**Kick-off: autonomous industrial floor sweeper**

Warehouse and factory managers want dry floors swept overnight without a driver. They will buy from a cleaning-equipment catalogue, and their own staff will look after the robot. We plan 1,000 a year.

**Work**
- Sweep a 700 mm path and cover 2,500 m²/h, overlaps not counted.
- Hold 45 L or 20 kg of debris. One person must empty it without tools and without lifting a full container out of the robot.
- Run 5 hours at an average 300 W from a 24 V supply.
- Blow back only air filtered to class H13.

**Site**
- Pass an 800 mm doorway and 700 mm high racking, and park in a 1,000 mm bay.
- Weigh no more than 90 kg empty, for the sites' tail lifts.
- Climb and hold on an 8 % ramp, fully loaded, also with the power cut.
- Cross sills of 10 mm.
- Protection to IP54.
- Stop on request, and on touching anything ahead, to ISO 13849-1, performance level d.
- Staff will push and pull it by hand: allow 250 N on any handle.

**Dock**
The charging dock is fixed. It has two sprung shoes, each 20 mm wide and 8 mm high, centred 148 and 181 mm above the floor. It supplies 29.2 V at 25 A. The robot may stop 10 mm off to either side.

**Cost and shop**
The works cost should stay below €5,500, tooling share included. We are a sheet-metal and plastics shop. The press brake is tooled only for 1.9 and 2.66 mm sheet, and the moulding presses feed each part through a single gate, so very long, thin parts do not fill. Final assembly is two people with hand tools.

# The design

**What the brief means in numbers**

At 0.7 m and 1 m/s the robot covers 0.7 × 1 × 3,600 = 2,520 m²/h, so 1 m/s is the working speed. Loaded, it weighs about 102 kg. An 8 % ramp then pulls back with 102 × 9.81 × 0.08 = 80 N.

**Getting dirt off the floor and into 45 L**

1. **A roller sweeps; air only holds the dust.** Suction alone across 700 mm, through a 10 mm gap at 20 m/s, moves 0.14 m³/s. At 2 kPa that is 280 W of air power, nearly the whole budget before fan losses. A 180 mm roller, 450 long, does the lifting, and a 90 W fan keeps its chamber below room pressure.

2. **The dirt goes up a chute and into the hopper near its top.** A low mouth is simpler. With its sill at 100 mm, however, the hopper would hold only about 6 L before dirt fell back. With the sill at 380 mm, 36 of the 45 L lie below it. The roller turns at 750 rpm, so its tips run at 7.1 m/s; a free throw to 380 mm needs 2.7 m/s.

3. **Two leaning side brushes make up the path.** Each is 350 mm across and leans 9° forward, turned 30° outward. Pressed down 12 mm, its bristles touch the floor from 102 to 352 mm off the middle. That gives 704 mm in all and overlaps the roller, which reaches 225 mm. Each brush hangs on a sprung arm that follows wear. The spring presses with 0.49 N/mm × 36.6 mm = 18 N. With the weight of motor and brush that puts about 18 N on the floor, or 1.6 N·m at a friction of 0.5; the gear motor gives 2.7 N·m.

4. **The roller hangs on a swing frame.** A self-locking actuator sets its height: 18 mm of stroke lowers it 32 mm to the floor, and 12 mm more follows 20 mm of wear. Its 500 N on a 70 mm lever is 35 N·m, enough for 27 kg at the roller's 130 mm arm. The motor rides on the frame, so the belt keeps its tension. Pulleys of 15 and 60 teeth bring 3,000 rpm down to 750. Two 6002 bearings carry each end.

**Driving around a hopper**

5. **Hub motors, 180 mm, sit outside the chamber walls.** A gear motor inboard of each wheel, even 100 mm long, would leave the hopper 254 mm between them, where it now has 378. Up the ramp, slope and rolling drag (20 N) make 100 N, or 4.5 N·m a wheel; each gives 10. Spring-applied brakes hold 2 × 8 N·m against 80 × 0.09 = 7 N·m.

6. **One 80 mm castor carries the nose.** It stands between the brushes and the roller's chamber, which leave no room for a larger one. Two gussets prop its pedestal against the deck and the roller's hood, for knocks on sills.

7. **The battery lies flat over the roller.** In the tail its 14 L would come out of the hopper. Flat, it leaves room above it for the electronics. At 460 mm wide it just passes the lugs of their shelf, 468 mm apart, and it holds 25.6 V × 70 Ah = 1,792 Wh.

**Emptying by hand, keeping the dust in**

8. **The hopper slides out of the tail.** Lifting it through the top would mean raising 25 kg over the console. It runs on acetal runners that fall 3°, so it leaves its top seal as it moves. Once its middle has passed the runners' ends, about 100 mm out, it tips back onto its tail wheels, which are 14 mm off the floor while it is home. Two quarter-turn locks draw it home over 5 mm ramps and squeeze the foam seals.

9. **The fan sits on the clean side of an H13 panel.** The filter's frame is a wedge: it slides in free and meets its seal only at the end. That seal is closed-cell sponge, because it bears the filter's whole pressure drop. The clean air leaves through the electronics' room, cools it and keeps dust out.

**Stopping**

10. **Two ways to cut wheels and roller.** The stop button and the bumper's ribbon switch open a safety relay. It drops the contactor and sets the drivers' safe torque off, and the brakes close. The brakes slow 102 kg at 178 N / 102 kg = 1.7 m/s². Within the 15 mm of foam ahead of the switch they stop the robot from 0.23 m/s at most, or from 0.17 down the ramp, where 98 N are left. The time that relay and brakes take to act lowers both, and has to be worked out. Above that speed, lidar, camera and ultrasonic sensors must slow it first.

**Materials and processes at 1,000 a year**

- **Frame:** S235 sheet, laser-cut and bent, welded up with two sawn tubes (cross beam and castor pedestal), then powder coated. All bent steel is 1.9 or 2.66 mm, to suit the brake. Chamber walls are 4.76 mm, since the axle blocks hang on them.
- **Covers:** ABS, moulded, most of them 3 mm thick with 0.6 mm seams. Thermoformed covers would need their screw bosses glued on. The nose frame is split into a brow and two sills, because one gate cannot fill the whole ring. The brow still runs about 950 mm round the nose; whether it fills has to be worked out with the moulders, and if not, it must be split too. The fascia is flame-retardant PC-ABS, as it carries the charging contacts.
- **Hopper:** rotationally moulded HDPE. An injection mould for a box 430 mm deep would weigh heavily on the cost of 1,000 a year.
- **Turned and milled parts:** aluminium and stainless steel, for hubs, bearing housings, stubs and axle blocks; copper for the charging contacts.
- **Bought:** motors, castor, brushes, battery, filter, fan, sensors, drivers, locks and torque hinges.

**Cables**

Power runs from the battery through a fuse and an isolator to the fuse box, then by way of the contactor to the drives. Most of the leads that pass the deck do so in grommets, and there is slack at the lid, swing frame and brush arms. An ideal diode keeps the charging contacts dead off the dock.

**Order of assembly**

1. Weld and coat the frame; fit seals and runners.
2. Fit axle blocks, hub motors, brush arms and lift actuator.
3. Raise the finished swing frame into the chamber; fit flaps and castor.
4. Fit front panels, nose frame, bumper, side panels and skirts, then the ramp behind the roller and the side brushes.
5. Fit battery, electronics shelf and filter box.
6. Hang the lid; slide in filter and hopper; close the console.

**Service**

- Hopper and filter come out without tools.
- With the ramp off (four screws), the roller's six half shells, each 150 mm long, come out through the hopper's bay.
- Changing the battery is a workshop job, as the electronics shelf lies over it.

**Check against the brief**

- **Path 700 mm:** to be tested; it is 704 mm if the arm's 18 N bends the bristles by 12 mm.
- **2,500 m²/h:** met if the path is, with 2,520 at 1 m/s.
- **45 L, 20 kg:** met for 20 kg, missed for 45 L. Only 36 L lie below the sill, so light litter will fill it sooner. Hopper and tail must grow by 60 mm: 36 L / 235 mm × 60 mm = 9 L, and 956 mm still fits the bay. That counts on a level fill, to be tested. Door, locks, covers and console have to be worked out anew for it, as the covers' shoulder would end 60 mm × 0.36 = 22 mm lower at the new tail. The tail wheels must stay where they are, since 60 mm farther back they would touch down at a ramp's foot: 215 mm × 0.08 = 17 mm, and they clear 14.
- **Emptying:** met for drawing the hopper out, by hand and on its tail wheels. Tipping a full one, 25 kg, into a bin is to be tested. One person should not lift that, so each robot comes with a bought tipping stand that takes it up from the floor; its price counts in the works cost.
- **5 h at 300 W, 24 V:** met with a new pack. A tenth is kept back to free the brakes, which leaves 25.6 × 70 × 0.9 / 300 = 5.4 h; a 60 Ah pack, 2 kg lighter, would leave only 4.6 h. With everything at full setting I estimate 3.9 h to empty. Once age has taken 7 % of the pack, 5 h are left; how many nights that takes is to be checked with its maker.
- **H13 exhaust:** to be tested at the seals.
- **Doorway, racking, bay:** met; 705 wide over the brushes, 627 high, 896 long, or 956 with the longer tail.
- **90 kg:** estimated at 82. Longer tail, touch switch, laser scanner and closed room come on top; to be weighed with all of them.
- **Ramp:** met on torque; tyre grip on dusty floors to be tested.
- **10 mm sill:** to be tested. The hard parts clear it (lowest 14 mm), but the castor carries an estimated 58 % of the empty weight. From rest it would need a push of 0.88 times its load, about 410 N. The driven wheels carry only about 340 N and cannot grip that hard, so the controller takes sills at a run. Stopped at one, the robot backs off at a crawl for a run-up; if the test fails, weight must move off the castor, and the battery's place over the roller must be chosen anew.
- **IP54:** missed. The lid's seams round pod and hatch are sealed, but its rim is not, the covers are open below and the battery's room is not sealed. The lid needs a rim seal, and battery and electronics a closed room whose cooling has to be worked out, with splash-proof filters where the fan's air leaves it. Motors and sensors outside that room must be IP54 themselves.
- **Stop on touch:** missed for anything above or below the bumper, which at the front feels only what stands 77 to 96 mm above the floor. Only the sensors watch the rest. The touch switch must cover the whole front, from about 35 mm to the lid; its gaps for sensors, charging contacts and brushes have to be worked out. Any lower it would strike a ramp, which rises 325 mm × 0.08 = 26 mm under the nose before the castor meets it. What lies below the switch or hangs over the lid is still left to the sensors.
- **Performance level d:** missed for touch above 0.17 m/s at best, as the sensors that must slow the robot first are not safety-rated. The stop button cuts wheels and roller by two channels; to be assessed. A full-speed collision (51 J) is beyond the bumper. A safety-rated laser scanner (level d) must stop the robot short of anyone ahead, with a range taken from braking tests on dusty floors. Its place in the nose, with a clear view across the whole path, has to be worked out. None of the changes in this list is in the model that follows yet, and it must not be released without them.
- **250 N on handles:** met for the console's grip bar. With all of it at one end, the bar sees 201 N × 80 mm / 88.4 mm³ = 182 MPa beside the screw hole, and S235 yields at 235; the hopper's grip, clamped to a plastic wall, is to be tested.
- **Dock:** met on size and height, if the shoes reach over the bumper, which stands 12 mm ahead of the contacts. These are 60 × 17 mm at the given heights. The dock's maker must still tell us the shoes' reach; if it is too short, the contacts must stand farther out. The 25 A pass through a 30 A fuse and a 50 A diode.
- **Two people, hand tools:** to be tried on the first build; the heaviest piece they lift in is the battery, 15 kg.
- **Works cost:** not costed. Before release it must be added up against the €5,500, with tooling share and all the changes above. The rotationally moulded hopper, the bought drives and one grip used twice serve it.

design.py (build123d, millimetres) builds the pieces and their assembly, and ends with product, the parts list, where each made piece names the folder of its shop programs. Part 1 of 5:

FILE: design.py
"""Autonomous industrial floor sweeper, 700 mm path. x: to its left, y: rearward from the front panel, z: up."""
import math
from functools import cache

from build123d import *


# ---- Covers
WALL, SEAM, EDGE_DRAFT = 3, 0.6, 1
INSIDE_R, CREASE_R = 1.5, 4  # in the corners between walls, and behind the creases of chamfers
NOSE_Y, TAIL_Y = -20, 790
NOSE_HALF, TAIL_HALF = 295, 303  # the flanks open half a degree, as draft for the nose frame
NOSE_R, TAIL_R = 130, 60
RIDGE_Y, RIDGE_BLEND = 545, 40
SHOULDER = (472, 0.158, 0.36)  # height at the nose, rise to the ridge, fall behind it
CREST = (498, 0.237, 0.32)
BAND, TAIL_BAND = 12, 2  # the chamfer above the shoulder, and what is left of it at the tail
CREST_INSET, CREST_CORNERS, CREST_R = (26, 52, 3), (88, 38), 32
LID_END, LID_END_LEAN = (533, 568), 0.3
RECESS, RECESS_CHAMFER = 20, 21  # the front wall lies this far behind brow and sill
BROW_Z, BROW_KNEE = 425, (76, 443, 280)
SILL_Z, SILL_FOOT_Z, SILL_RISE = 135, 102.5, 0.32
SILL_LIP = 1.8  # the sill's chamfer ends this far short of the recess, on a land and not in a feather edge
PILLAR_Y, PILLAR_SEAM_Y, PILLAR_LEAN = 96, 130, 0.357  # at the skirt's top edge
PILLAR_TOP = (220, 421)  # a seam parts brow and pillars, since one shot can't fill the whole frame
SKIRT_Z, SKIRT_FOOT_Z = 150, 39
SKIRT_NOTCH, NOTCH_CHAMFER = ((124, 119), (326, 119, 16), (350, 42, 12)), 6
DOOR_HALF = 262
ARCH_Z, ARCH_R, ARCH_CHAMFER = 88, 111, 12
SCOOP = ((375, 497), (603, 533, 14), (700, 424, 30), (643, 290))
SCOOP_DEPTH, SCOOP_RUN, SCOOP_BLEND = 20, 140, 6
KEYS_SIZE, KEYS = (90, 22, 3), ((-33, 20), (-12, 18), (5, 10), (29, 20))
SIDE_EYE, SIDE_EYE_SIZE = (584, 228), (35, 30, 8)
PANEL_HALF, FASCIA_HALF, PANEL_Z = 167, 125, (124, 430)
BEZEL_Z, FASCIA_Z = 378, 291
SLOT_Z, SLOT_SIZE = 402, (230, 30, 11)
SONAR_Z, SONAR_X, SONAR_D, DOCK_EYE_D, SONAR_DEPTH = 263, 66, 24, 16, 10
SONAR_BAY = (113, 237, 279)
DOCK_BOSS, DOCK_BLENDS = (65, 217, 22), (13, 3.5, 2.5)  # half width, top, corner; blends into the sill, round the face and into the wall
CONTACT_Z, CONTACT_SIZE, CONTACT_PROUD, CONTACT_PITCH = (148, 181), (60, 17, 13), 5, 32
CONTACT_CHAMFER, CONTACT_TAP = 0.8, (8.3, 11)
CORNER_TOP = 442
PORT_AT, PORT_SIZE = (-43, 211), (12, 28)  # across the corner's diagonal, height
RIB_PITCH, RIB_GROOVE, RIB_DEPTH, RIB_SLOPE, RIB_START = 7, 3.5, 0.7, 35, 290
LIGHT_Z, LIGHT_LENGTH, LIGHT_WIDTH = 300, 212, 11
BROW_WINDOW, BROW_WINDOW_T, BROW_SLOT_LENGTH = (90, 19, 6), 0.75, 78
TRAY_ORIGIN, TRAY_TILT = (0, 25, 503), 11.3  # the sunk field of the lid
TRAY_HALF, TRAY_LENGTH, TRAY_CORNERS = 224, 501, (62, 40)
TRAY_GROOVE = (1.2, 0.8, 0.4)  # round the field's floor: width, depth, corners
RAIL_SLOTS, RAIL_SLOT_PITCH, RAIL_SLOT_V, RAIL_SLOT_SIZE, RAIL_SLOT_DEPTH = 35, 7, 520, (2.5, 14), 1  # blind louvres behind the field
DOME = ((-20, 1, 2), (60, 1, 13), (160, 3, 22), (280, 4, 26), (400, 3, 21), (525, -3, -2))  # along, edge, crown
POD = ((6, 74, 32, 280, 55), (20, 59, 80, 255, 42), (31, 47, 114, 227, 28), (47, 40, 137, 208, 18))  # height, half width, front, rear, corner
POD_HALF, HATCH_FRONT, POD_FRONT, POD_REAR = 64, 3, 36, 260
POD_EDGE_R, POD_TROUGH = 3.5, (130, 2)  # the pod's rear stands in a trough: where it starts, and its fall in degrees
LIDAR_V, LIDAR_D, LIDAR_TOP = 166, 44, 77
CONSOLE_Y = 660
CAP_X, CAP_R, CAP_FLAT_R, CAP_RISE, CAP_SCREW_R, CAP_SCREWS = 296, 77, 47, 15, 62, 5
BUMPER_PROUD, BUMPER_SIZE, BUMPER_LEG = 15, (26, 22), 143

# ---- Cover fixings
BOSS_D, PILOT_D = 8, 3.35  # for 4.2 tapping screws
BULKHEAD_Y, WING_REACH = 22, 88
FLANK_X = 270.3  # outer face of the frame's side walls
WALL_EDGE_Z = 212  # the side wall's lower edge over belt guard and wheel
WALL_TAB_Y, WALL_TAB_HALF, WALL_TAB_TIP = 503, 31, (128, 7.5)  # a tab of the side wall hangs between belt guard and tyre; its tip: height, radius
EAR_BOSS, ARCH_BOSS, TAB_BOSS, DRIVER_HOLE = (362, 54), (WALL_TAB_Y, 150), (WALL_TAB_Y, 180), 10  # their screws are driven through holes in the chamber wall
SIDE_BOSSES = ((245, 290), (275, 462), (470, 262), (540, 480), (725, 190), (725, 300), (725, 410), (160, 200), (245, 165), TAB_BOSS)
SKIRT_BOSSES = ((165, 135), (262, 135), (725, 70), (725, 125), EAR_BOSS, ARCH_BOSS)
SKIRT_RIB = (1.8, 9, 0.75)  # thickness, height, radius at its root
PANEL_BOSSES = ((146, 160), (146, 300), (146, 405))
FASCIA_BOSSES = ((105, 152), (105, 212))
BROW_BOSS, SILL_BOSS = (120, 440), (146, 119)
PILLAR_X, PILLAR_BOSSES = 285.5, ((140, 185), (221, 411), (228, 432))
CORNER_BOSSES = ((24, 256), (0, 400))
BAR_SCREW_X, DOOR_SCREWS, DOOR_TAB = 188, ((160, 85), (188, 395)), (180, 510)  # the tab: half width, top
LID_PLATE_N = -12
LID_BOSSES = ((88, 60), (88, 240))
POD_BOSSES = ((46, 62), (30, 238))
HATCH_BOSS = (30, 21)
HINGE_BOSSES = ((205, 290), (205, 380), (205, 468))
WELLS, WELL_DEPTH = ((205, -62), (205, 72)), 14
SCREEN_V, SCREEN_SIZE = -8, (190, 104, 8)
STOP_DISH = (54, 9)  # diameter, depth
STOP_AT, BUTTON_AT, RESET_AT, AERIAL_AT, GRIP_AT = (-165, 22), (165, 22), (165, -16), (118, -30), (125, 72)
REAR_SONAR_AT, REAR_SONAR_HOLE = (214, 506), 20.5
LOCK_AT, LOCK_D, LOCK_FLATS, LOCK_CAM = (231, 195), 19.2, 16.2, (-21.9, -24.4)
TONGUE, KEEPER_GAP, KEEPER_WIDTH = 22, 11, 16  # the first two from the lock's axis
TONGUE_RAMP, LOCK_BAR = (3, 14.5, 5), (488, 40, 4)  # the ramps: from, to, rise
DOOR_GRIP_Z, DOOR_GRIP_HOLE, RIVET_NUT = 410, 6.6, (7, 10, 1, 14.5)  # M5 blind rivet nut: hole, head, its thickness, length under it
GRIP_PLATE, GRIP_PLATE_DROP, GRIP_RIVET_DROP = (50, 140, 12), 35, 85  # the plates' middle and their rivet lie below the door's grip
GRIP_RIVET, GRIP_RIVET_HOLE = (3.2, 6.7, 1.3, 4.6), 3.3  # ISO 15979 blind rivet: body, head, its height, blind end

# ---- Wheels
AXLE_Y, WHEEL_R = 587, 90
WHEEL_X, TYRE_X = (242, 296), 256
AXLE_D, AXLE_FLATS, AXLE_SLOT = 17, 14, 14.06
AXLE_END_X, AXLE_GROOVE = 194, (16.2, 1.1)  # DIN 471
LEAD_X, LEAD_SLOT, LEAD_TIES, TIE_REACH = 231, (8, 186), (138, 150), 10  # the motor's lead lies in a slot of the chamber wall: width, top
CAP_SCREW_START = 47
BLOCK_SIZE, BLOCK_FOOT = (28, 84, 50), -8  # axle block: thick, long, high; its foot below the axle
BLOCK_BOLTS, CAP_BOLT_Y, AXLE_CAP_T, BLOCK_TAP = ((32, 2), (32, 30)), 17, 9.53, (20, 26)
CASTOR_Y, CASTOR_HEIGHT, CASTOR_D, CASTOR_TRAIL, CASTOR_HOLES = 265, 102, 80, 21, 22
PEDESTAL, PEDESTAL_WALL, FOOT_SIZE, FOOT_T = 60, 3, (76, 66, 4), 6.35
CASTOR_GUSSET_X, CASTOR_GUSSET_Z, CASTOR_GUSSET_RELIEF = PEDESTAL / 2 - 2 * PEDESTAL_WALL, 164, 6  # outer face, foot, and corners cut for the welds

# ---- Frame
THIN, WALL_T, DECK_T, THICK, ARM_T = 1.9, 2.28, 2.66, 3.04, 4.76  # sheet gauges
BEND_R = {THIN: 2, DECK_T: 3}
CLINCH = {4: (5.4, 7.9, 2), 5: (6.4, 8.7, 2), 6: (8.7, 11, 4)}  # self-clinching nuts: hole, body, height
DECK_Z, DECK_END_Y, BAY_HALF = 226, 755, 218
DECK_TOP, INSIDE_X = DECK_Z + DECK_T, FLANK_X - WALL_T
CHAMBER_X, CHAMBER_Y, CHAMBER_FOOT_Z = 227, (336, 533), 16  # the walls' feet are skids, which catch the robot if it is tipped over a front corner
THROAT_REAR = CHAMBER_Y[1] + THIN
HOOD_KNEE = (160, 400)  # height of the knee, where the hood meets the deck
MOUTH, MOUTH_R = (215, 380, 440), 12  # half width, sill, lintel; corners
CHUTE_Y, CHEEK_TOP = 456, 444
SERVICE_WAY, RAMP_HALF, RAMP_STEP_Z, RAMP_SCREWS = (168, 214), 191, 63, ((181, 76), (181, 200))  # the way to the roller: half width, top
HOOD_FOOT_Z, THROAT_FOOT_Z, RAMP_KNEE_Z, RAMP_LENGTH, RAMP_LEAN = 88, 56, 52, 31, 40
FLAP_HEAD, FLAP_T, STRIP_WIDTH, SIDE_FLAP_AT = 8, 3, 15, (436, 23)
FLAP_TAKE_UP, FLAP_SLITS = 4, (40, 3, 64)  # slots let a worn flap down; the front flap's slits: pitch, width, length
CROSS_SCREWS = (-200, -80, 80, 200)
FRONT_FLAP_SIZE, CROSS_FLAP, SIDE_FLAP = (452, CROSS_SCREWS, 94), (452, CROSS_SCREWS, 40.5), (200, (-84, -42, 42, 84), 22)  # length, screws, drop below them
BEAM, BEAM_WALL, BATTERY_PLAY = (20, 40), 2, 1
FILTER_DECK_TOP, FILTER_DECK_Y = 467, (478, 750)
FILTER_DECK_Z = FILTER_DECK_TOP - DECK_T
POST_X, POST_V, POST_FOOT, GUSSET_Y, GUSSET_HEIGHT = 224, (-76, 98), (620, 742), (660, 738), 20
GROMMETS, GROMMET_D = ((246, 440), (-246, 440), (64, 212), (0, 75), (-26, 118)), 20
LUG_Y, LUG_Z, LUG_SIZE = (165, 420), 385, (34, 28)
CARRIER_WIDTH, CARRIER_SET_IN = 16, 17
LATCH_V, LATCH_SIZE, LATCH_SCREW_X, STRIKER_COLLAR, STRIKER_LENGTH = 24, (44, 28, 23), 16, 6, 14

BRUSH_X, BRUSH_Y, BRUSH_R, BRUSH_TUFTS = 178, 114, 175, 84
BRUSH_TILT, BRUSH_YAW = 9, 30  # each leans forward and outward: bent 12 mm, its bristles sweep from x 102 to 352
BRUSH_ROOT, BRUSH_DISC = (82, 76), (84, 75, 87)  # radius and height of the roots; radius and heights of the disc
HUB_FLANGE, HUB_BOSS, HUB_SPIGOT, HUB_SCREW_R, HUB_SET_Z = (52, 6), (22, 29), (20, 8), 19, 21
GEAR_FACE, GEAR_SCREW_R = 122, 16
ARM_WIDTH, ARM_HEIGHT, ARM_SPAN, ARM_KNEE, ARM_PIVOT, ARM_PLAY = 56, 26, (-26, 132), -34, (118, 137), 1
STUD_AHEAD, STUD_D, STUD_TAIL, STUD_TAP, STUD_SLOT = 68, 10, 9.5, (13, 18.5), ((0, -1.5), (6.8, 14))
SPRING = (1.2, 14, 20, 120)  # wire, outside, coils, free length
BRUSH_FLOAT = (-5.5, 2.4)
MOTOR_GAP = ((0, -32.5), (48, 56))

# ---- Main roller
ROLLER_AT, ROLLER_R, ROLLER_LENGTH, ROLLER_CORE, ROLLER_ROWS = (437, 90), 90, 450, 62, 8
SHELL_D, SHELL_TURN, SHELL_LENGTH, SHELL_SCREW_ANGLE, ROW_START, ROW_STEP, ROLLER_PLAY = 73, 22.5, 150, 92, 19, 5, 1
SWING_AT, SWING_TUBE, SWING_HALF, SWING_X = (312, 125), (25, 2.5), 258, 234
HOUSING_SLOT = (-30, 28, 60)  # in the chamber walls, from the roller's axis: front, rear, top
BELT_PITCH, BELT_TEETH, BELT_WIDTH, PULLEY_TEETH, BELT_CENTRES, BELT_SLOPE = 5, 105, 9, (15, 60), 164.85, 36
PULLEY_WIDTH = 14
GUARD_R, GUARD_Z, GUARD_WALL, GUARD_SCREWS = (18.5, 55), (3, 26.5, 31.5), 2.5, ((68, 0), (104, 0))  # heights: rim, face, dome
HOUSING_D, HOUSING_LENGTH, HOUSING_FLANGE, HOUSING_SCREW_R = 42, 23, (66, 3.2), 27
BEARING = (15, 32, 9)  # 6002-2RS
STUB_TAP, CIRCLIP_GROOVE = (14, 19.5), (33.7, 1.3)  # DIN 472
STUB_COLLAR, STUB_DRIVE, STUB_PIN_Z, STUB_ENDS, SPACER_LENGTH = (20, 8), 27, -40, (21.5, 7.5), 8
KEY = (5, 10, 14.5, 3)  # ISO 773: width, length, middle, depth in the shaft
MOTOR_SCREW_R = 19
PIVOT_PIN, PIVOT_HEAD, PIVOT_TAP = (17.95, 27), (25, 8, 22), 22  # the head: diameter, thickness, across its flats
LIFT_X, LIFT_PIN, LIFT_RAISE, LIFT_STROKE = -72, (315, 195), 18, 30  # the last 12 mm follow 20 mm of bristle wear
LIFT_PIN_D, LIFT_FORK, LIFT_TUBE_END = 6, (9, 20), 272  # the roller's weight lays the lever against the pin; it can ride up 16 mm before the lever meets the fork
LIFT_SCREWS = ((-12, 172), (12, 172), (-12, 222), (12, 222))

# ---- Hopper, filter and fan
SEAL_WIDTH, SEAL_T, SEAL_SQUEEZE = 8, 8, 2.2  # at mouth and top, of soft open-cell polyurethane foam, 4 kPa at a quarter's squeeze
HOPPER_Y, HOPPER_Z = (THROAT_REAR + SEAL_T - SEAL_SQUEEZE, TAIL_Y - WALL - THICK - RIVET_NUT[2]), (30, FILTER_DECK_Z - SEAL_T + SEAL_SQUEEZE)
HOPPER_HALF, HOPPER_WALL, HOPPER_R, HOPPER_NOTCH = (215, 258), 3.5, 10, (189, 637, 143)  # notches clear the axle blocks: inner face, rear, top
HOPPER_HATCH, HOPPER_FLUTES = (155, 566, 687), (5, 30, (-160, -80, 0, 80, 160), 340)  # flutes: depth, radius, places, top of the front ones
FILTER_WAY = (*HOPPER_HATCH[:2], 731)  # longer than the hatch, whose edge so never meets the seal
HOPPER_SLOPE, HOPPER_TRAVEL, HOPPER_OVERTRAVEL = 3, 260, 1.5  # it sinks away from its top seal as it is drawn
RUNNER_X, RUNNER_WIDTH, RUNNER_HEIGHT, RUNNER_SCREWS, RUNNER_PILOT = 238, 12, 23, (570, 680), (3.4, 13)
TAIL_WHEEL, TAIL_AXLE, TAIL_AXLE_AT, TAIL_AXLE_HOLE, TAIL_PLAY = (75, 25), (10, 5), (742, 51.5), 10.2, 0.5  # the axle: diameter, and what stands out past a wheel
FILTER_SIZE, FILTER_Y, FILTER_SEAL, FILTER_LOOP = (340, 240, 37), 501.5, (5, 6, 1.6), (80, 40)  # its seal: land, thickness, squeeze
FILTER_TAPER, FILTER_REBATE, FILTER_KEY = 1.7, (6, 7), (168, 730)
BOX_HALF, BOX_Y, BOX_HEIGHT, BOX_FLANGE = 175, (497, 744), 59, 12
BOX_DRAFT, BOX_REAR_DRAFT = 0.02, 0.07  # the rear wall leans 4 degrees, as the mould's halves shut on each other in the filter's slot
BOX_UPPER = (165.5, 506, 737)  # the box above the shoulder that carries the filter's seal
BOX_HUMP = (110, 634, 708, 88)
BOX_SCREWS = ((181, 520), (181, 620), (181, 720))
FAN_Y, FAN_SCREW_R, FAN_OUTLET, DUCT = 563, 42, (40, 23), (40, 1.9, 45)
SHAKER_Y, SHAKER_BUFFER_X, SHAKER_LEAD = 680, 138, (138, 640)
HINGE_AT, HINGE_X, HINGE_V, LID_OPENS = (650, 568), 228, (275, 452, 484), 50
HINGE_SHAFT, HINGE_SQUARE, HINGE_SCREW_V, STOP_SLEEVE = 15, 10, 20, (12, 8)
SPOKE, HINGE_TAIL, SPOKE_WIDTH, STOP_R = (212, 135), (-20, 60), 30, 50  # angle and length
GRIP_D, GRIP_HEIGHT, GRIP_BEND, GRIP_TAP, GRIP_BAR = 12, 45, 20, (13.5, 17.5), (432, 30, 4)
WELL_DEPTHS = (WELL_DEPTH, WELL_DEPTH - ARM_T)  # the rear wells stand on the grip's bar

# ---- Battery and electronics
BATTERY_SIZE, BATTERY_Y = (460, 200, 150), 355
STRAP_WIDTH, STRAP_SCREW_X, STRAP_GAP, STRAP_PAD = 40, 249, 2.8, (380, 4)
BUFFER = 15
SHELF_HALF, SHELF_Y, SHELF_RIM, SHELF_SCREW_X = 262, (135, 452), 18, 250
BOARD_AT, BOARD_SIZE, BOARD_HOLES, STANDOFF = (0, 205), (150, 100, 3), (70, 45), 8
UNITS = {  # place on the shelf, size, sockets, fins
    "Computer": ((-165, 205), (150, 105, 46), 10, 18), "Safety relay": ((-184, 302), (112, 68, 23), 10, 0), "Wheel driver": ((-160, 393), (150, 97, 32), 6, 16),
    "Radio": ((-20, 405), (64, 50, 18), 4, 0), "Isolator": ((-30, 312), (52, 52, 40), 2, 0), "Fuse box": ((72, 312), (114, 56, 30), 8, 0), "Charge diode": ((66, 405), (66, 40, 24), 3, 6),
    "Converter": ((170, 195), (74, 74, 30), 3, 10), "Contactor": ((192, 300), (76, 48, 48), 4, 0), "Roller driver": ((170, 395), (110, 70, 34), 5, 12),
    "Drive fuses": ((-93, 305), (60, 50, 30), 4, 0)}
SOCKET_DEPTH, SOCKET_SET_IN = 8, 10
CLIP_RISE, WHEEL_CLIP, POST_CLIP, RELEASE_CLIP, LID_CLIP_V = 5.2, (545, 200), (612, 530), (520, 300), 238
POLES, SIGNAL_SOCKETS, POLE_DROP, POLE_LENGTH, FUSE_T = (40, 80), (0, -45), 35, 16, 12  # sockets: CAN, and the power button's input
SENSOR_ROW = ("right side", "right keys", "right corner", "right drop", "right sonar", "left sonar", "left drop", "left corner", "left keys", "left side")
WHEEL_EYE_ROW = ("right rear", "right front", "left front", "left rear")
PLUGS = {  # pin headers on the controller board
    **{name: (12 * k - 54, -40) for k, name in enumerate(SENSOR_ROW)},
    **{name: (12 * k, -20) for k, name in enumerate(WHEEL_EYE_ROW)},
    "right brush": (-66, -20), "lift": (-66, 0), "computer": (-66, 14), "battery": (-66, 28), "left brush": (66, -20), "drive supply": (66, 4), "logic supply": (66, 24),
    "drivers": (-54, 40), "safety": (-42, 40), "hopper": (-30, 40), "right light": (-18, 40), "lamp": (-8, 40), "left light": (2, 40), "back off": (14, 40), "shaker": (28, 40), "fan": (44, 40)}
DROP_EYE, WHEEL_EYES, HOPPER_EYE = (18, 128), ((288, 135), (742, 97)), (253, 575)  # drop sensors look down ahead of the castor, and ahead of and behind each drive wheel
CONTACT_SLEEVE = WALL + 0.5  # it stands proud, so that the screw clamps metal on metal
LENS_DEPTH = 3


# ================================================================ Shared shapes
TOP = (Align.CENTER, Align.CENTER, Align.MAX)
FRONT = Plane.XZ  # its z points forward
TRAY = Plane(TRAY_ORIGIN, (1, 0, 0), Vector(0, 0, 1).rotate(Axis.X, TRAY_TILT))
CONSOLE = Plane((0, CONSOLE_Y, CREST[0] + CREST[1] * (RIDGE_Y - NOSE_Y) - CREST[2] * (CONSOLE_Y - RIDGE_Y)), (1, 0, 0), (0, CREST[2], 1))
CORNER_CENTRE = Vector(NOSE_HALF - NOSE_R + 1.3, NOSE_Y + NOSE_R, 0)
CORNER = Plane(CORNER_CENTRE, (1, 1, 0), (1, -1, 0))  # faces out through the left nose corner
LID_SEAM = Plane((0, *LID_END), (1, 0, 0), (0, 1, -LID_END_LEAN))
PILLAR_SEAM = Plane((0, *PILLAR_TOP), (1, 0, 0), (0, -0.1, 1))
DOOR = Plane((0, TAIL_Y, 0), (-1, 0, 0), (0, 1, 0))


def both(points):
    """Each point, and its twin on the other side."""
    return [(side * p[0], *p[1:]) for p in points for side in (1, -1)]


def half_width(y):
    return NOSE_HALF + (TAIL_HALF - NOSE_HALF) * (y - NOSE_Y) / (TAIL_Y - NOSE_Y)


def outline(*corners, grow=0):
    """A face through corners (u, v) or (u, v, radius), with every side moved out by grow."""
    points = [Vector(c[0], c[1]) for c in corners]
    hand = math.copysign(1, sum(a.cross(b).Z for a, b in zip(points, points[1:] + points[:1])))
    ends = []
    for k, p in enumerate(points):
        a, b = (p - points[k - 1]).normalized(), (points[(k + 1) % len(points)] - p).normalized()
        p = p + (a + b).cross(Vector(0, 0, hand)) * (grow / (1 + a.dot(b)))
        radius = corners[k][2] + grow * hand * math.copysign(1, a.cross(b).Z) if corners[k][2:] and corners[k][2] else 0
        half_turn = math.radians(a.get_angle(b)) / 2
        reach = max(radius, 0) * math.tan(half_turn)
        ends.append((p - a * reach, p + (b - a).normalized() * reach * math.tan(half_turn / 2), p + b * reach))
    edges = []
    for (_, _, last), (start, middle, end) in zip(ends[-1:] + ends, ends):
        edges += [Edge.make_line(last, start)] if (last - start).length > 1e-6 else []
        edges += [Edge.make_three_point_arc(start, middle, end)] if (end - start).length > 1e-6 else []
    face = Face(Wire(edges))
    return face if face.normal_at().Z > 0 else -face


def pad(u0, u1, v0, v1, radius=0, grow=0):
    return outline((u0, v0, radius), (u1, v0, radius), (u1, v1, radius), (u0, v1, radius), grow=grow)


def patch(at, size, grow=0):
    return pad(at[0] - size[0] / 2, at[0] + size[0] / 2, at[1] - size[1] / 2, at[1] + size[1] / 2, size[2] if size[2:] else 0, grow)


def oval(at, size, grow=0):
    return patch(at, (size[0], size[1], min(size[:2]) / 2), grow)


def prism(face, plane, start, end):
    """The face, laid on the plane and drawn out along its normal."""
    return Solid.extrude(plane.offset(start) * face, plane.z_dir * (end - start))


def funnel(plane, *levels):
    """A straight loft through (height, face) pairs."""
    return Solid.make_loft([(plane.offset(height) * face).outer_wire() for height, face in levels], ruled=True)


def rod(plane, at, diameter, start, end, end_diameter=None):
    place = Plane(plane.from_local_coords((at[0], at[1], start)), plane.x_dir, plane.z_dir * math.copysign(1, end - start))
    if end_diameter:
        return Solid.make_cone(diameter / 2, end_diameter / 2, abs(end - start), place)
    return Solid.make_cylinder(diameter / 2, abs(end - start), place)


def bosses(plane, places, seat, root):
    """Drafted screw bosses that run from their seat into a cover's wall."""
    return [rod(plane, at, BOSS_D, seat, root, BOSS_D + 0.021 * abs(root - seat)) - rod(plane, at, PILOT_D, seat, root, PILOT_D - 0.019 * abs(root - seat)) for at in places]


def is_sharp(solid, edge):
    """Whether the two faces at an edge meet in a corner."""
    a, b = [f.normal_at(edge @ 0.5) for f in solid.faces() if any(edge.is_same(e) for e in f.edges())]
    return a.dot(b) < 0.99


def creased(solid, edge):
    """Whether the two faces at an edge meet as a chamfer meets its wall."""
    normals = [f.normal_at(edge @ 0.5) for f in solid.faces() if any(edge.is_same(e) for e in f.edges())]
    return 20 < normals[0].get_angle(normals[-1]) < 72


def lies_on(edge, solid):
    """Whether an edge runs on a solid's skin."""
    return all(solid.shell().distance_to(edge @ t) < 0.02 for t in (0.2, 0.8))


def at_level(body, plane, height):
    """The edges of a body that lie so far above a plane."""
    return [e for e in body.edges() if all(abs(plane.to_local_coords(e @ t).Z - height) < 0.01 for t in (0, 0.5, 1))]


def plan(front, side=None, rear=None, radii=None):
    """Corners of the body's plan, set in from its front, sides and rear."""
    side, rear = front if side is None else side, front if rear is None else rear
    nose_r, tail_r = radii or (NOSE_R - side, TAIL_R - (side + rear) / 2)
    y0, y1 = NOSE_Y + front, TAIL_Y - rear
    return [(half_width(y0) - side, y0, nose_r), (half_width(y1) - side, y1, tail_r), (side - half_width(y1), y1, tail_r), (side - half_width(y0), y0, nose_r)]


@cache
def column(inset):
    return prism(outline(*plan(inset)), Plane.XY, -40, 720)


def ridge_height(line, y):
    return line[0] + line[1] * (min(y, RIDGE_Y) - NOSE_Y) - line[2] * max(y - RIDGE_Y, 0)


def raised(line, by):
    return (line[0] + by, *line[1:])


def ring(corners, line):
    """The plan's outline, draped over a line that rises to the ridge and falls behind it."""
    (x0, y0, nose_r), (x1, y1, tail_r) = corners[:2]
    lean = math.atan2(x1 - x0, y1 - y0)
    nose, tail = nose_r * math.tan(math.pi / 4 - lean / 2), tail_r * math.tan(math.pi / 4 + lean / 2)
    flank = lambda y: (x0 + (y - y0) * math.tan(lean), y)
    curves = [([(x0 - nose, y0), (x0, y0), flank(y0 + nose * math.cos(lean))], math.cos(math.pi / 4 - lean / 2)),
              ([flank(RIDGE_Y + k * RIDGE_BLEND) for k in (-1, 0, 1)], 1),
              ([flank(y1 - tail * math.cos(lean)), (x1, y1), (x1 - tail, y1)], math.cos(math.pi / 4 + lean / 2))]
    curves += [([(-x, y) for x, y in points[::-1]], weight) for points, weight in curves[::-1]]
    curves = [([Vector(x, y, ridge_height(line, y)) for x, y in points], weight) for points, weight in curves]
    edges = []
    for (last, _), (points, weight) in zip(curves[-1:] + curves, curves):
        edges += [Edge.make_line(last[-1], points[0]), Edge.make_bezier(*points, weights=[1, weight, 1])]
    return Wire(edges)


@cache
def under(line):
    """All that lies below a ridge line."""
    a, b, c, d, e = [Vector(-400, y, ridge_height(line, y)) for y in (-120, RIDGE_Y - RIDGE_BLEND, RIDGE_Y, RIDGE_Y + RIDGE_BLEND, 900)]
    feet = [e, Vector(-400, e.Y, -60), Vector(-400, a.Y, -60), a, b]
    edges = [Edge.make_bezier(b, c, d), Edge.make_line(d, e), *(Edge.make_line(p, q) for p, q in zip(feet, feet[1:]))]
    return Solid.extrude(Face(Wire(edges)), (800, 0, 0))


@cache
def hull(wall=0):
    """The body up to the lid's seam: upright flanks, and a chamfer above the shoulder."""
    step = lambda k: plan(k * BAND + 1.41 * wall, rear=k * TAIL_BAND + 1.02 * wall)
    with BuildPart() as body:
        add(Solid.make_loft([ring(step(-1), (-50, 0, 0)), ring(step(-1), raised(SHOULDER, -BAND)), ring(step(2), raised(SHOULDER, 2 * BAND)), ring(step(2), (700, 0, 0))], ruled=True))
        add(column(wall), mode=Mode.INTERSECT)
        if wall:
            fillet([e for e in body.edges() if all(abs(p.Z - ridge_height(SHOULDER, p.Y)) < BAND / 2 for p in (e @ 0, e @ 0.5, e @ 1))], CREASE_R)
    return body.part


# ================================================================ Lid and console
@cache
def crown(wall=0):
    """Lid and console cover as one body: a sloping surround, rounded over into the crest."""
    def level(f, flat=None, spread=0):
        mix = lambda low, high: [a + (b - a) * f for a, b in zip(low, high)]
        insets = [v + wall * k - spread for v, k in zip(mix((BAND, BAND, TAIL_BAND), CREST_INSET), (1.3, 1.35, 1.03))]
        radii = [r - wall + spread for r in mix((NOSE_R - BAND, TAIL_R - (BAND + TAIL_BAND) / 2), CREST_CORNERS)]
        return ring(plan(*insets, radii), (flat, 0, 0) if flat else mix(raised(SHOULDER, BAND), CREST))
    with BuildPart() as body:
        add(Solid.make_loft([level(-0.2, 300, 50), level(-0.2), level(1.3), level(1.3, 720)], ruled=True))
        add(under(raised(CREST, -1.04 * wall)), mode=Mode.INTERSECT)
        crest = [e for e in body.edges() if e.center().Z > ridge_height(CREST, e.center().Y) - 1.04 * wall - 6.5 and abs(e.center().X) + abs(abs(e.center().Y - RIDGE_Y) - RIDGE_BLEND) > 1]
        fillet(crest, CREST_R - wall)
    return body.part


@cache
def dome(wall=0):
    """The crowned floor of the lid's sunk field."""
    sections = []
    for v, edge, top in DOME:
        a, b, c = [TRAY.from_local_coords((x, v, n - wall)) for x, n in ((-TRAY_HALF - 14, edge - 2), (0, top), (TRAY_HALF + 14, edge - 2))]
        feet = [c, c - TRAY.z_dir * 60, a - TRAY.z_dir * 60, a]
        sections.append(Wire([Edge.make_bezier(a, b * 2 - (a + c) / 2, c), *(Edge.make_line(p, q) for p, q in zip(feet, feet[1:]))]))
    return Solid.make_loft(sections)


@cache
def lid_body(wall=0):
    (front, rear), (groove_width, groove_depth, groove_r) = TRAY_CORNERS, TRAY_GROOVE
    field = lambda grow: outline((-TRAY_HALF, 0, front), (TRAY_HALF, 0, front), (TRAY_HALF, TRAY_LENGTH, rear), (-TRAY_HALF, TRAY_LENGTH, rear), grow=grow + wall)
    well = funnel(TRAY, (-15, field(-2)), (45, field(7)))
    with BuildPart() as body:
        add(crown(wall))
        add(well, mode=Mode.SUBTRACT)
        add(dome(wall or groove_depth) & prism(field(3), TRAY, -30, 60))
        if wall:
            fillet([e for e in body.edges() if lies_on(e, well) and lies_on(e, crown(wall))], INSIDE_R)
        else:
            add(dome() & funnel(TRAY, (-30, field(1.5 - groove_width)), (60, field(-1.5 - groove_width))))
            fillet([e for e in body.edges() if lies_on(e, dome(groove_depth))], groove_r)
            with BuildSketch(TRAY.offset(60), mode=Mode.PRIVATE) as louvres:
                with Locations((0, RAIL_SLOT_V)):
                    with GridLocations(RAIL_SLOT_PITCH, 1, RAIL_SLOTS, 1):
                        SlotOverall(*RAIL_SLOT_SIZE[::-1], rotation=90)
            add(extrude(louvres.sketch, -50, mode=Mode.PRIVATE) - under(raised(CREST, -RAIL_SLOT_DEPTH)), mode=Mode.SUBTRACT)
    return body.part


def pod_outline(grow):
    return outline((-POD_HALF, HATCH_FRONT, 30), (POD_HALF, HATCH_FRONT, 30), (POD_HALF, POD_REAR, 45), (-POD_HALF, POD_REAR, 45), grow=grow)


def pod_seam(start, end, grow):
    """The seam round hatch and pod, between two stations."""
    return prism(pod_outline(grow), TRAY, -40, 80) & prism(pad(-90, 90, start, end), TRAY, -40, 80)


def make_lid():
    with BuildPart() as lid:
        add(lid_body())
        add(lid_body(WALL) - bosses(TRAY, both(LID_BOSSES + HINGE_BOSSES), LID_PLATE_N, 30), mode=Mode.SUBTRACT)
        add(under(raised(SHOULDER, BAND + SEAM)), mode=Mode.SUBTRACT)
        split(bisect_by=LID_SEAM.offset(-0.7), keep=Keep.BOTTOM)
        add(pod_seam(-10, 300, SEAM), mode=Mode.SUBTRACT)
    return lid.part


@cache
def pod_body(wall=0):
    levels = [(n - wall * (1 if n == POD[-1][0] else 0.8), pad(-half, half, front, rear, r, -0.7 * wall)) for n, half, front, rear, r in POD]
    (start, fall), rim = POD_TROUGH, lambda grow: pod_outline(grow + 1.1 * wall)
    trough = funnel(TRAY, (10, rim(-8)), (30, rim(-0.5))) - dome(wall).rotate(Axis(TRAY.from_local_coords((0, start, DOME[2][2])), TRAY.x_dir), -fall)
    with BuildPart() as body:
        add(Solid.make_loft([(TRAY.offset(n) * face).outer_wire() for n, face in levels]))
        fillet(body.faces().sort_by(Axis(TRAY.origin, TRAY.z_dir))[-1].edges(), POD_EDGE_R - wall)
        add(dome(wall) - trough)
    return body.part


def make_lidar_pod():
    with BuildPart() as pod:
        add(pod_body())
        add(pod_seam(POD_FRONT, 300, 0), mode=Mode.INTERSECT)
        add(pod_body(WALL) - bosses(TRAY, both(POD_BOSSES), LID_PLATE_N, 50), mode=Mode.SUBTRACT)
        add(rod(TRAY, (0, LIDAR_V), LIDAR_D + 1.5, 0, 60), mode=Mode.SUBTRACT)
    return pod.part


def make_pod_sealant():
    """It closes the seams round pod and hatch, which lie over the electronics."""
    seams = pod_seam(-10, 300, SEAM) - pod_seam(-10, POD_FRONT - SEAM, 0) - pod_seam(POD_FRONT, 300, 0)
    return (seams & dome(1)) - dome(WALL)


def make_hatch():
    with BuildPart() as hatch:
        add(dome())
        add(pod_seam(-10, POD_FRONT - SEAM, 0), mode=Mode.INTERSECT)
        add(dome(WALL) - bosses(TRAY, both([HATCH_BOSS]), LID_PLATE_N, 30), mode=Mode.SUBTRACT)
    return hatch.part


@cache
def console_body(wall=0):
    with BuildPart() as body:
        add(crown(wall))
        add([rod(CONSOLE, at, 10 + 2 * wall, WALL - depth - wall, 6, 11 + 2 * wall) for well, depth in zip(WELLS, WELL_DEPTHS) for at in both([well])], mode=Mode.SUBTRACT)  # screw wells
        add(rod(CONSOLE, STOP_AT, STOP_DISH[0] + wall, -STOP_DISH[1] - wall, 3 - wall, STOP_DISH[0] + 16 + wall), mode=Mode.SUBTRACT)
        circles = lambda depth: ShapeList(at_level(body, CONSOLE, -depth)).filter_by(GeomType.CIRCLE)
        fillet(circles(STOP_DISH[1] + wall), INSIDE_R + wall)
        if wall:
            fillet(circles(1.04 * wall / math.hypot(1, CREST[2])), INSIDE_R)
    return body.part


def make_console_cover(sonar_holes=True):
    with BuildPart() as cover:
        add(console_body())
        add(console_body(WALL), mode=Mode.SUBTRACT)
        add(under(raised(SHOULDER, BAND + SEAM)), mode=Mode.SUBTRACT)
        split(bisect_by=LID_SEAM.offset(0.7), keep=Keep.TOP)
        with BuildSketch(CONSOLE.offset(2)):  # screen, stop button (22.3 panel hole), power and reset buttons, aerials, handle and screws
            add(patch((0, SCREEN_V), SCREEN_SIZE, -6))
            for places, d in (([STOP_AT], 22.3), ([BUTTON_AT, RESET_AT], 19.2), (both([AERIAL_AT]), 10.2), (both([GRIP_AT]), GRIP_D + 1.5), (both(WELLS), 4.5)):
                with Locations(*places):
                    Circle(d / 2)
        extrude(amount=-WELL_DEPTH - 4, mode=Mode.SUBTRACT)
        add(prism(pad(-DOOR_TAB[0], DOOR_TAB[0], 400, DOOR_TAB[1], 4), DOOR, -12, 2), mode=Mode.SUBTRACT)  # the filter comes out here
        if sonar_holes:
            add(drilled(DOOR.offset(-4), both([REAR_SONAR_AT]), REAR_SONAR_HOLE, 5), mode=Mode.SUBTRACT)
    return cover.part


# ================================================================ Nose
PILLAR_FOOT_Z = (SILL_Z + SILL_RISE * (PILLAR_Y - PILLAR_LEAN * SKIRT_Z)) / (1 - SILL_RISE * PILLAR_LEAN)


def pillar(y, z):
    """A point of a line that leans like the nose frame's pillar, and starts at y on the skirt's top edge."""
    return (y + PILLAR_LEAN * (z - SKIRT_Z), z)


def nose_window(grow=0):
    knee_y, knee_z, _ = BROW_KNEE
    return outline((-70, BROW_Z - 70 * (knee_z - BROW_Z) / knee_y), BROW_KNEE, (*pillar(PILLAR_Y, knee_z - 2.5), 20), (*pillar(PILLAR_Y, PILLAR_FOOT_Z), 24), (-70, SILL_Z - 70 * SILL_RISE), grow=grow)


@cache
def nose_body(wall=0):
    """The hull, with the chamfered recess that runs round the nose."""
    with BuildPart() as body:
        add(column(wall))
        add(prism(nose_window(wall), Plane.YZ, -400, 400), mode=Mode.SUBTRACT)
        rim = nose_window(wall).outer_wire()
        on_rim = lambda e: all(rim.distance_to((p.Y, p.Z, 0)) < 0.01 for p in (e @ 0.2, e @ 0.8))
        chamfer([e for e in body.edges() if on_rim(e) and (abs((e @ 0.5).X) > 100 or (e @ 0.5).Y < NOSE_Y + wall + 0.1)], RECESS_CHAMFER - 0.586 * wall)
        if wall:
            fillet([e for e in body.edges() if creased(body.part, e) and lies_on(e, column(wall))], CREASE_R)
        add(hull(wall) + prism(pad(-400, 400, -60, 900), Plane.XY, -40, 200), mode=Mode.INTERSECT)
        add(under(raised(SHOULDER, BAND + wall)), mode=Mode.INTERSECT)
    return body.part


def light_seat():
    """The middle of the left pillar's chamfer: x runs up along it, z points out of it."""
    along = Vector(0, PILLAR_LEAN, 1).normalized()
    back = along.cross(Vector(1, 0, 0))
    y, z = pillar(PILLAR_Y, LIGHT_Z)
    return Plane(Vector(half_width(y + 14) - RECESS_CHAMFER / 2, y, z) + back * RECESS_CHAMFER / 2, along, Vector(1, 0, 0) - back)


def brow_seat():
    """The middle of the chamfer under the brow."""
    up = Vector(0, BROW_KNEE[0], BROW_KNEE[1] - BROW_Z).normalized()
    corner = Vector(0, NOSE_Y, BROW_Z + NOSE_Y * up.Z / up.Y)
    return Plane(corner + (up + Vector(0, 0, 1)) * RECESS_CHAMFER / 2, (1, 0, 0), -up - Vector(0, 0, 1))


def lens_slot(seat, length):
    """A slot through a chamfer: its long sides lean as the mould opens."""
    rims = [Pos(0, y, 0) * (seat * pad(-length / 2, length / 2, -LIGHT_WIDTH / 2, LIGHT_WIDTH / 2, grow=grow)).outer_wire() for y, grow in ((-1, 0.04), (7, 0.3))]
    return Solid.make_loft(rims, ruled=True)


def nose_side():
    """The nose frame seen from the side: it ends at the sill's foot and at the pillar's seam."""
    return outline((-60, SILL_FOOT_Z - 40 * SILL_RISE), (PILLAR_SEAM_Y, SILL_FOOT_Z + SILL_RISE * (PILLAR_SEAM_Y - NOSE_Y)), pillar(PILLAR_SEAM_Y, 620), (-60, 620))


def nose_shell(with_bosses):
    """Brow, pillars and sills as one shell, ahead of the side panels' seam."""
    with BuildPart() as frame:
        add(nose_body())
        add(nose_body(WALL) - with_bosses, mode=Mode.SUBTRACT)
        add(column(RECESS - 0.3) - with_bosses, mode=Mode.SUBTRACT)
        with BuildSketch(Plane.YZ):
            add(nose_side())
        extrude(amount=400, both=True, mode=Mode.INTERSECT)
    return frame.part


def pillar_bosses(places):
    return [boss for y, z in places for boss in bosses(FRONT, [(PILLAR_X, z)], -y, 50 - y)]


def make_brow():
    rear = pillar_bosses(PILLAR_BOSSES[2:])
    with BuildPart() as brow:
        add(nose_shell(bosses(FRONT, both([BROW_BOSS]), -BULKHEAD_Y, 22) + rear + [boss.mirror(Plane.YZ) for boss in rear]))
        split(bisect_by=PILLAR_SEAM.offset(0.1))
        add(lens_slot(brow_seat(), BROW_SLOT_LENGTH), mode=Mode.SUBTRACT)
    return brow.part


@cache
def make_left_sill():
    with BuildPart() as sill:
        add(nose_shell(bosses(FRONT, [SILL_BOSS], -BULKHEAD_Y, 22) + pillar_bosses(PILLAR_BOSSES[:2])))
        split(bisect_by=PILLAR_SEAM.offset(-0.1), keep=Keep.BOTTOM)
        split(bisect_by=Plane.YZ.offset(FASCIA_HALF))
        add(prism(nose_window(SILL_LIP), Plane.YZ, 0, 400), mode=Mode.SUBTRACT)
        add(lens_slot(light_seat(), LIGHT_LENGTH), mode=Mode.SUBTRACT)
    return sill.part


def make_right_sill():
    return mirror(make_left_sill(), Plane.YZ)


def lens_section(seat):
    """The section of a lens that fills a slot: it leans as the slot does."""
    way = seat.to_local_coords(seat.origin + Vector(0, 1, 0))
    shift = -way.Y / way.Z * LENS_DEPTH
    return [(-LIGHT_WIDTH / 2, 0), (LIGHT_WIDTH / 2, 0), (LIGHT_WIDTH / 2 + shift, -LENS_DEPTH), (-LIGHT_WIDTH / 2 + shift, -LENS_DEPTH)]


def make_light_lens():
    with BuildPart() as lens:
        with BuildSketch(Plane.YZ):
            add(outline(*lens_section(light_seat())))
        extrude(amount=LIGHT_LENGTH / 2 - 1.6, both=True)
    return lens.part


def make_brow_window():
    return plate(patch((0, 0), BROW_WINDOW), BROW_WINDOW_T)


def bezel_outline(grow=0):
    return outline((-FASCIA_HALF, BEZEL_Z, 18), (FASCIA_HALF, BEZEL_Z, 18), (FASCIA_HALF, PANEL_Z[1]), (-FASCIA_HALF, PANEL_Z[1]), grow=grow)


def fascia_outline(grow=0):
    return outline((-FASCIA_HALF, 80), (FASCIA_HALF, 80), (FASCIA_HALF, FASCIA_Z, 20), (-FASCIA_HALF, FASCIA_Z, 20), grow=grow)


def make_front_panel():
    with BuildPart() as panel:
        with BuildSketch(FRONT):
            add(pad(-PANEL_HALF, PANEL_HALF, *PANEL_Z))
            add([bezel_outline(), fascia_outline()], mode=Mode.SUBTRACT)
        extrude(amount=-WALL)
        add(bosses(FRONT, both(PANEL_BOSSES), -BULKHEAD_Y, -WALL))
    return panel.part


@cache
def bezel_body(wall=0):
    slot = lambda grow: patch((0, SLOT_Z), SLOT_SIZE, grow + wall)
    with BuildPart() as body:
        add(prism(pad(-200, 200, 320, 490), FRONT, -70, -wall))
        add(funnel(FRONT, (WALL - BULKHEAD_Y - wall, slot(-3.5)), (1, slot(0.2))), mode=Mode.SUBTRACT)
        fillet(at_level(body, FRONT, WALL - BULKHEAD_Y - wall), INSIDE_R + wall)
        if wall:
            fillet([e for e in at_level(body, FRONT, -wall) if e.length < SLOT_SIZE[0] and abs(e.center().X) < FASCIA_HALF], INSIDE_R)
    return body.part


def make_camera_bezel():
    with BuildPart() as bezel:
        add(prism(bezel_outline(-SEAM), FRONT, -40, 10))
        add(bezel_body(), mode=Mode.INTERSECT)
        add(bezel_body(WALL), mode=Mode.SUBTRACT)
        add([rod(FRONT, at, d, -30, -10) for at, d in (((45, SLOT_Z), 4.5), ((-45, SLOT_Z), 4.5), ((0, SLOT_Z), 12))], mode=Mode.SUBTRACT)  # camera screws and plug
    return bezel.part

@cache
def fascia_body(wall=0):
    (half, top, corner), (foot_r, face_r, root_r), (bay_half, low, high) = DOCK_BOSS, DOCK_BLENDS, SONAR_BAY
    bay = lambda grow, lift: pad(-bay_half, bay_half, low + lift, high, 3, grow + wall)

    def dock(ahead):
        """Sill and boss, so far ahead of the wall."""
        k = ahead / RECESS
        x, sill = half - 7 * k - 1.06 * wall, SILL_Z + 0.3 - (SILL_RISE * RECESS + RECESS_CHAMFER - 0.2) * k - 1.67 * wall
        side = [(170, 50), (170, sill), (x, sill, foot_r + wall), (x, top - 11 * k - 1.15 * wall, corner - 7 * k - wall)]
        return ahead, outline(*side, *[(-u, *rest) for u, *rest in side[::-1]])

    upper_edges = lambda y: [e for e in body.edges() if abs(e.center().Y - y) < 0.01 and abs(e.center().X) < 160 and 90 < e.center().Z < 300]
    with BuildPart() as body:
        add(prism(pad(-180, 180, 40, 340), FRONT, -80, -wall))
        add(funnel(FRONT, dock(-5), dock(RECESS - wall)))
        fillet(upper_edges(NOSE_Y + wall), face_r - wall)
        fillet(upper_edges(wall), root_r + wall)
        add(funnel(FRONT, (-SONAR_DEPTH - wall, bay(-1, 10 - 0.4 * wall)), (1 - wall, bay(0.1, -1 - 0.4 * wall))), mode=Mode.SUBTRACT)
        round_bay = lambda depth: [e for e in at_level(body, FRONT, -depth) if abs(e.center().X) < FASCIA_HALF and low - 2 * WALL < e.center().Z < FASCIA_Z]
        fillet(round_bay(SONAR_DEPTH + wall), INSIDE_R + wall)
        if wall:
            fillet(round_bay(wall), INSIDE_R)
        sunk = -NOSE_Y + CONTACT_PROUD - CONTACT_SIZE[2]
        for z in CONTACT_Z:
            add(funnel(FRONT, (sunk - wall, oval((0, z), CONTACT_SIZE, 0.2 + wall)), (1 - NOSE_Y, oval((0, z), CONTACT_SIZE, 0.4 + wall))), mode=Mode.SUBTRACT)
        if wall:
            fillet([e for e in at_level(body, FRONT, -NOSE_Y - wall) if abs(e.center().X) < CONTACT_SIZE[0] * 0.6 and min(abs(e.center().Z - z) for z in CONTACT_Z) < CONTACT_SIZE[1]], INSIDE_R)
    return body.part


def make_fascia():
    with BuildPart() as fascia:
        add(prism(fascia_outline(-SEAM), FRONT, -40, 30))
        split(bisect_by=Plane((0, NOSE_Y, SILL_FOOT_Z), z_dir=(0, -SILL_RISE, 1)))
        add(fascia_body(), mode=Mode.INTERSECT)
        add(fascia_body(WALL) - bosses(FRONT, both(FASCIA_BOSSES), -BULKHEAD_Y, 0), mode=Mode.SUBTRACT)
        with BuildSketch(FRONT):
            with Locations((SONAR_X, SONAR_Z), (-SONAR_X, SONAR_Z)):
                Circle(SONAR_D / 2 - 1.9)
            with Locations((0, SONAR_Z)):
                Circle(DOCK_EYE_D / 2 - 1.9)
            for x, d in ((CONTACT_PITCH / 2, 4.5), (-CONTACT_PITCH / 2, 7.3)):  # a screw, and the sleeve that carries the current
                with Locations(*[(x, z) for z in CONTACT_Z]):
                    Circle(d / 2)
        extrude(amount=25, both=True, mode=Mode.SUBTRACT)
    return fascia.part


def corner_field():
    """The corner panel seen from the side: its edges lie behind sill, pillar and brow."""
    return outline((-20, SILL_Z - 20 * SILL_RISE), pillar(PILLAR_Y, PILLAR_FOOT_Z), pillar(PILLAR_Y, CORNER_TOP), (-20, CORNER_TOP), grow=3.5)


@cache
def corner_grooves(hand):
    """The grooves between the slanting ribs, which run the same way on both corners."""
    ribs = Plane(CORNER.from_local_coords((0, RIB_START, 0)), CORNER.x_dir.rotate(Axis((0, 0, 0), CORNER.z_dir), -hand * RIB_SLOPE), CORNER.z_dir)
    with BuildPart() as grooves:
        with BuildSketch(ribs):
            with GridLocations(1, RIB_PITCH, 1, 58):
                Rectangle(560, RIB_GROOVE)
        extrude(amount=140)
        add(prism(corner_field(), Plane.YZ, PANEL_HALF + SEAM, 320) & column(RECESS) - column(RECESS + RIB_DEPTH), mode=Mode.INTERSECT)
    return grooves.part


@cache
def corner_blank():
    with BuildPart() as panel:
        add(prism(corner_field(), Plane.YZ, PANEL_HALF + SEAM, 320))
        add(column(RECESS + WALL) - bosses(CORNER, CORNER_BOSSES, WING_REACH, 112), mode=Mode.SUBTRACT)
        add(column(RECESS), mode=Mode.INTERSECT)
        add(prism(oval(PORT_AT, PORT_SIZE), CORNER, 80, 130), mode=Mode.SUBTRACT)
    return panel.part


def corner_panel(hand):
    with BuildPart() as panel:
        add(corner_blank())
        add(corner_grooves(hand), mode=Mode.SUBTRACT)
    return panel.part


def make_left_corner_panel():
    return corner_panel(1)


def make_right_corner_panel():
    return mirror(corner_panel(-1), Plane.YZ)


# ================================================================ Flanks and tail
def flank(y, z):
    """The left flank at a point: x runs rearward, y up."""
    return Plane((half_width(y), y, z), (half_width(1) - half_width(0), 1, 0), (1, half_width(0) - half_width(1), 0))


def flank_bosses(places):
    """Bosses square to the flank, that reach in to the frame's side wall."""
    side = flank(0, 0)
    return [bosses(Plane((FLANK_X + 0.02, y, z), side.x_dir, side.z_dir), [(0, 0)], 0, 33)[0] for y, z in places]


def keys_seat():
    """The scoop's upper rear wall: x runs down along it."""
    (y0, z0, _), (y1, z1, _) = SCOOP[1:3]
    side = flank((y0 + y1) / 2, (z0 + z1) / 2)
    along = (side.x_dir * (y1 - y0) + side.y_dir * (z1 - z0)).normalized()
    inward = along.cross(side.z_dir)
    return Plane(side.origin + (inward - side.z_dir) * 8.5 - along * 4, along, inward + side.z_dir)


KEY_LEAD = keys_seat().from_local_coords((-20, 0, 0))


@cache
def side_body(wall=0):
    side = flank(0, 0)
    start, end = [side.from_local_coords(p) for p in (SCOOP[0], SCOOP[-1])]
    inward = side.z_dir.cross((end - start).normalized())
    reach = [(y + 0.3 * (y - SCOOP[k][0]), z + 0.3 * (z - SCOOP[k][1])) for (y, z), k in ((SCOOP[0], 1), (SCOOP[-1], 2))]
    rim = lambda grow: outline(reach[0], (*SCOOP[1][:2], 32), (*SCOOP[2][:2], 45), reach[1], grow=grow + 1.41 * wall)
    floor = Plane(start, end - start, side.z_dir * SCOOP_RUN + inward * SCOOP_DEPTH).offset(-wall)
    with BuildPart() as scoop:
        add(funnel(side, (-28, rim(-28)), (20, rim(20))))
        split(bisect_by=floor)
        fillet(scoop.faces().filter_by(floor)[0].edges().filter_by(lambda e: floor.to_local_coords(e @ 0.5).Y > 0 or e.geom_type != GeomType.LINE), SCOOP_BLEND + wall)
    with BuildPart() as body:
        add(hull(wall))
        add(scoop.part, mode=Mode.SUBTRACT)
        if wall:
            fillet([e for e in at_level(body, side, -wall) if lies_on(e, scoop.part) and creased(body.part, e)], CREASE_R)
    return body.part


def arch(radius):
    return outline((AXLE_Y - radius, -50), (AXLE_Y + radius, -50), (AXLE_Y + radius, ARCH_Z + radius, radius), (AXLE_Y - radius, ARCH_Z + radius, radius))


@cache
def make_left_side_panel():
    with BuildPart() as panel:
        with BuildSketch(flank(0, 0).offset(DOOR_HALF - half_width(TAIL_Y))):
            add(outline(pillar(PILLAR_SEAM_Y + SEAM, SKIRT_Z + SEAM), (820, SKIRT_Z + SEAM), (820, 640), pillar(PILLAR_SEAM_Y + SEAM, 640)))
            add([arch(ARCH_R + SEAM), patch(SIDE_EYE, SIDE_EYE_SIZE, 0.3)], mode=Mode.SUBTRACT)
        extrude(amount=60)
        add(under(raised(SHOULDER, BAND)), mode=Mode.INTERSECT)
        add(side_body(), mode=Mode.INTERSECT)
        add(side_body(WALL) - flank_bosses(SIDE_BOSSES), mode=Mode.SUBTRACT)
        lead = flank(0, 0).to_local_coords(KEY_LEAD)
        add(rod(flank(0, 0), (lead.X, lead.Y), 7, -22, 2), mode=Mode.SUBTRACT)  # the key strip's lead
    return panel.part


def make_right_side_panel():
    return mirror(make_left_side_panel(), Plane.YZ)


@cache
def skirt_body(wall=0):
    radius, ((_, top), knee, foot) = ARCH_R - WALL + 1.41 * wall, SKIRT_NOTCH
    below = Vector(foot[:2]) * 2 - Vector(knee[:2])
    notch = lambda grow: outline((0, below.Y), (below.X, below.Y), knee, (0, top), grow=grow + NOTCH_CHAMFER + 1.41 * wall)
    with BuildPart() as body:
        add(column(wall))
        add(funnel(flank(0, 0), (-24, arch(radius - 24)), (4, arch(radius + 4))), mode=Mode.SUBTRACT)
        add(funnel(flank(0, 0), (-18, notch(-18)), (4, notch(4))), mode=Mode.SUBTRACT)
        if wall:
            fillet([e for e in at_level(body, flank(0, 0), -wall) if creased(body.part, e)], CREASE_R)
    return body.part


def skirt_rib(end):
    """A drafted rib on the skirt's back, that starts in the wall of the ear's boss."""
    side, (thickness, height, root_r), in_boss = flank(0, 0), SKIRT_RIB, BOSS_D / 2 - 1
    start, end = [side.from_local_coords(p) for p in (EAR_BOSS, end)]
    half = [(-WALL / 2, thickness), (-WALL, thickness), (-WALL, thickness / 2, root_r), (-WALL - height, thickness / 2 - height * math.tan(math.radians(EDGE_DRAFT)))]
    section = outline(*half, *[(n, -across, *rest) for n, across, *rest in half[::-1]])
    return prism(section, Plane(start, side.z_dir, end - start), in_boss, (end - start).length - in_boss)


@cache
def make_left_skirt():
    depth = DOOR_HALF - half_width(TAIL_Y)
    drafted = lambda shape: funnel(flank(0, 0), *[(n, shape(n * math.tan(math.radians(EDGE_DRAFT)))) for n in (depth, 1)])
    corners = [*SKIRT_NOTCH, (AXLE_Y - ARCH_R, SKIRT_FOOT_Z), (820, SKIRT_FOOT_Z), (820, SKIRT_Z), (PILLAR_SEAM_Y + 1, SKIRT_Z), (SKIRT_NOTCH[0][0], SKIRT_Z - 2.2)]
    with BuildPart() as skirt:
        add(drafted(lambda grow: arch(ARCH_R + grow)))
        split(bisect_by=Plane.XY.offset(ARCH_Z))
        add(drafted(lambda grow: outline(*corners, grow=grow)))
        add(drafted(lambda grow: arch(ARCH_R - WALL - ARCH_CHAMFER - grow)), mode=Mode.SUBTRACT)
        add(skirt_body(), mode=Mode.INTERSECT)
        add(skirt_body(WALL) - flank_bosses(SKIRT_BOSSES) - [skirt_rib(end) for end in (ARCH_BOSS, (AXLE_Y - WHEEL_R, EAR_BOSS[1]))], mode=Mode.SUBTRACT)
    return skirt.part


def make_right_skirt():
    return mirror(make_left_skirt(), Plane.YZ)


def lock_holes():
    """For 19 mm quarter-turn locks."""
    with BuildSketch() as holes:
        with Locations(*both([LOCK_AT])):
            Circle(LOCK_D / 2)
            Rectangle(LOCK_FLATS, LOCK_D, mode=Mode.INTERSECT)
    return holes.sketch


BAR_SCREWS = both([(BAR_SCREW_X, LOCK_AT[1])])
ALL_DOOR_SCREWS, DOOR_GRIP_ENDS = BAR_SCREWS + both(DOOR_SCREWS), both([(GRIP_AT[0], DOOR_GRIP_Z)])
GRIP_RIVETS = [(x, z - GRIP_RIVET_DROP) for x, z in DOOR_GRIP_ENDS]


def make_hopper_door():
    top, (tab, tab_top) = ridge_height(SHOULDER, TAIL_Y) + BAND - 1, DOOR_TAB
    half = [(DOOR_HALF - 1.5, SKIRT_FOOT_Z), (DOOR_HALF - 1.5, top), (tab - 1.5, top), (tab - 1.5, tab_top - 1.5, 3)]
    with BuildPart() as door:
        add(prism(outline(*half, *[(-x, *rest) for x, *rest in half[::-1]]), DOOR, -40, 10))
        add(hull(), mode=Mode.INTERSECT)
        add(hull(WALL), mode=Mode.SUBTRACT)
        add([rod(DOOR, at, 11.6, -WALL - THICK, -WALL, 12) for at in both(DOOR_SCREWS)])
        with BuildSketch(DOOR):
            add(lock_holes())
            for places, d in ((ALL_DOOR_SCREWS, 6), (DOOR_GRIP_ENDS, GRIP_D + 1.5)):
                with Locations(*places):
                    Circle(d / 2)
        extrude(amount=8, both=True, mode=Mode.SUBTRACT)
    return door.part


def make_lock_bar():
    """Takes the locks' pull to the hopper, past the door's skin."""
    return plate((patch((0, LOCK_AT[1]), LOCK_BAR) - lock_holes()).face(), -THICK, (BAR_SCREWS, 6))


def cap_screws():
    return [(CAP_SCREW_R * math.cos(a), CAP_SCREW_R * math.sin(a)) for a in (math.radians(CAP_SCREW_START + k * 360 / CAP_SCREWS) for k in range(CAP_SCREWS))]


@cache
def cap_body(wall=0):
    with BuildPart() as body:
        with BuildSketch(Plane.XZ):
            add(outline((-9, -40), (CAP_R + 0.8, -40), (CAP_R, 3.5, 3.5), (CAP_FLAT_R, CAP_RISE, 12), (-9, CAP_RISE), grow=-wall))
            split(bisect_by=Plane.YZ)
        revolve(axis=Axis.Z)
        add([rod(Plane.XY, at, 8.2 + 2 * wall, 2.5 - wall, CAP_RISE, 8.8 + 2 * wall) for at in cap_screws()], mode=Mode.SUBTRACT)
    return body.part
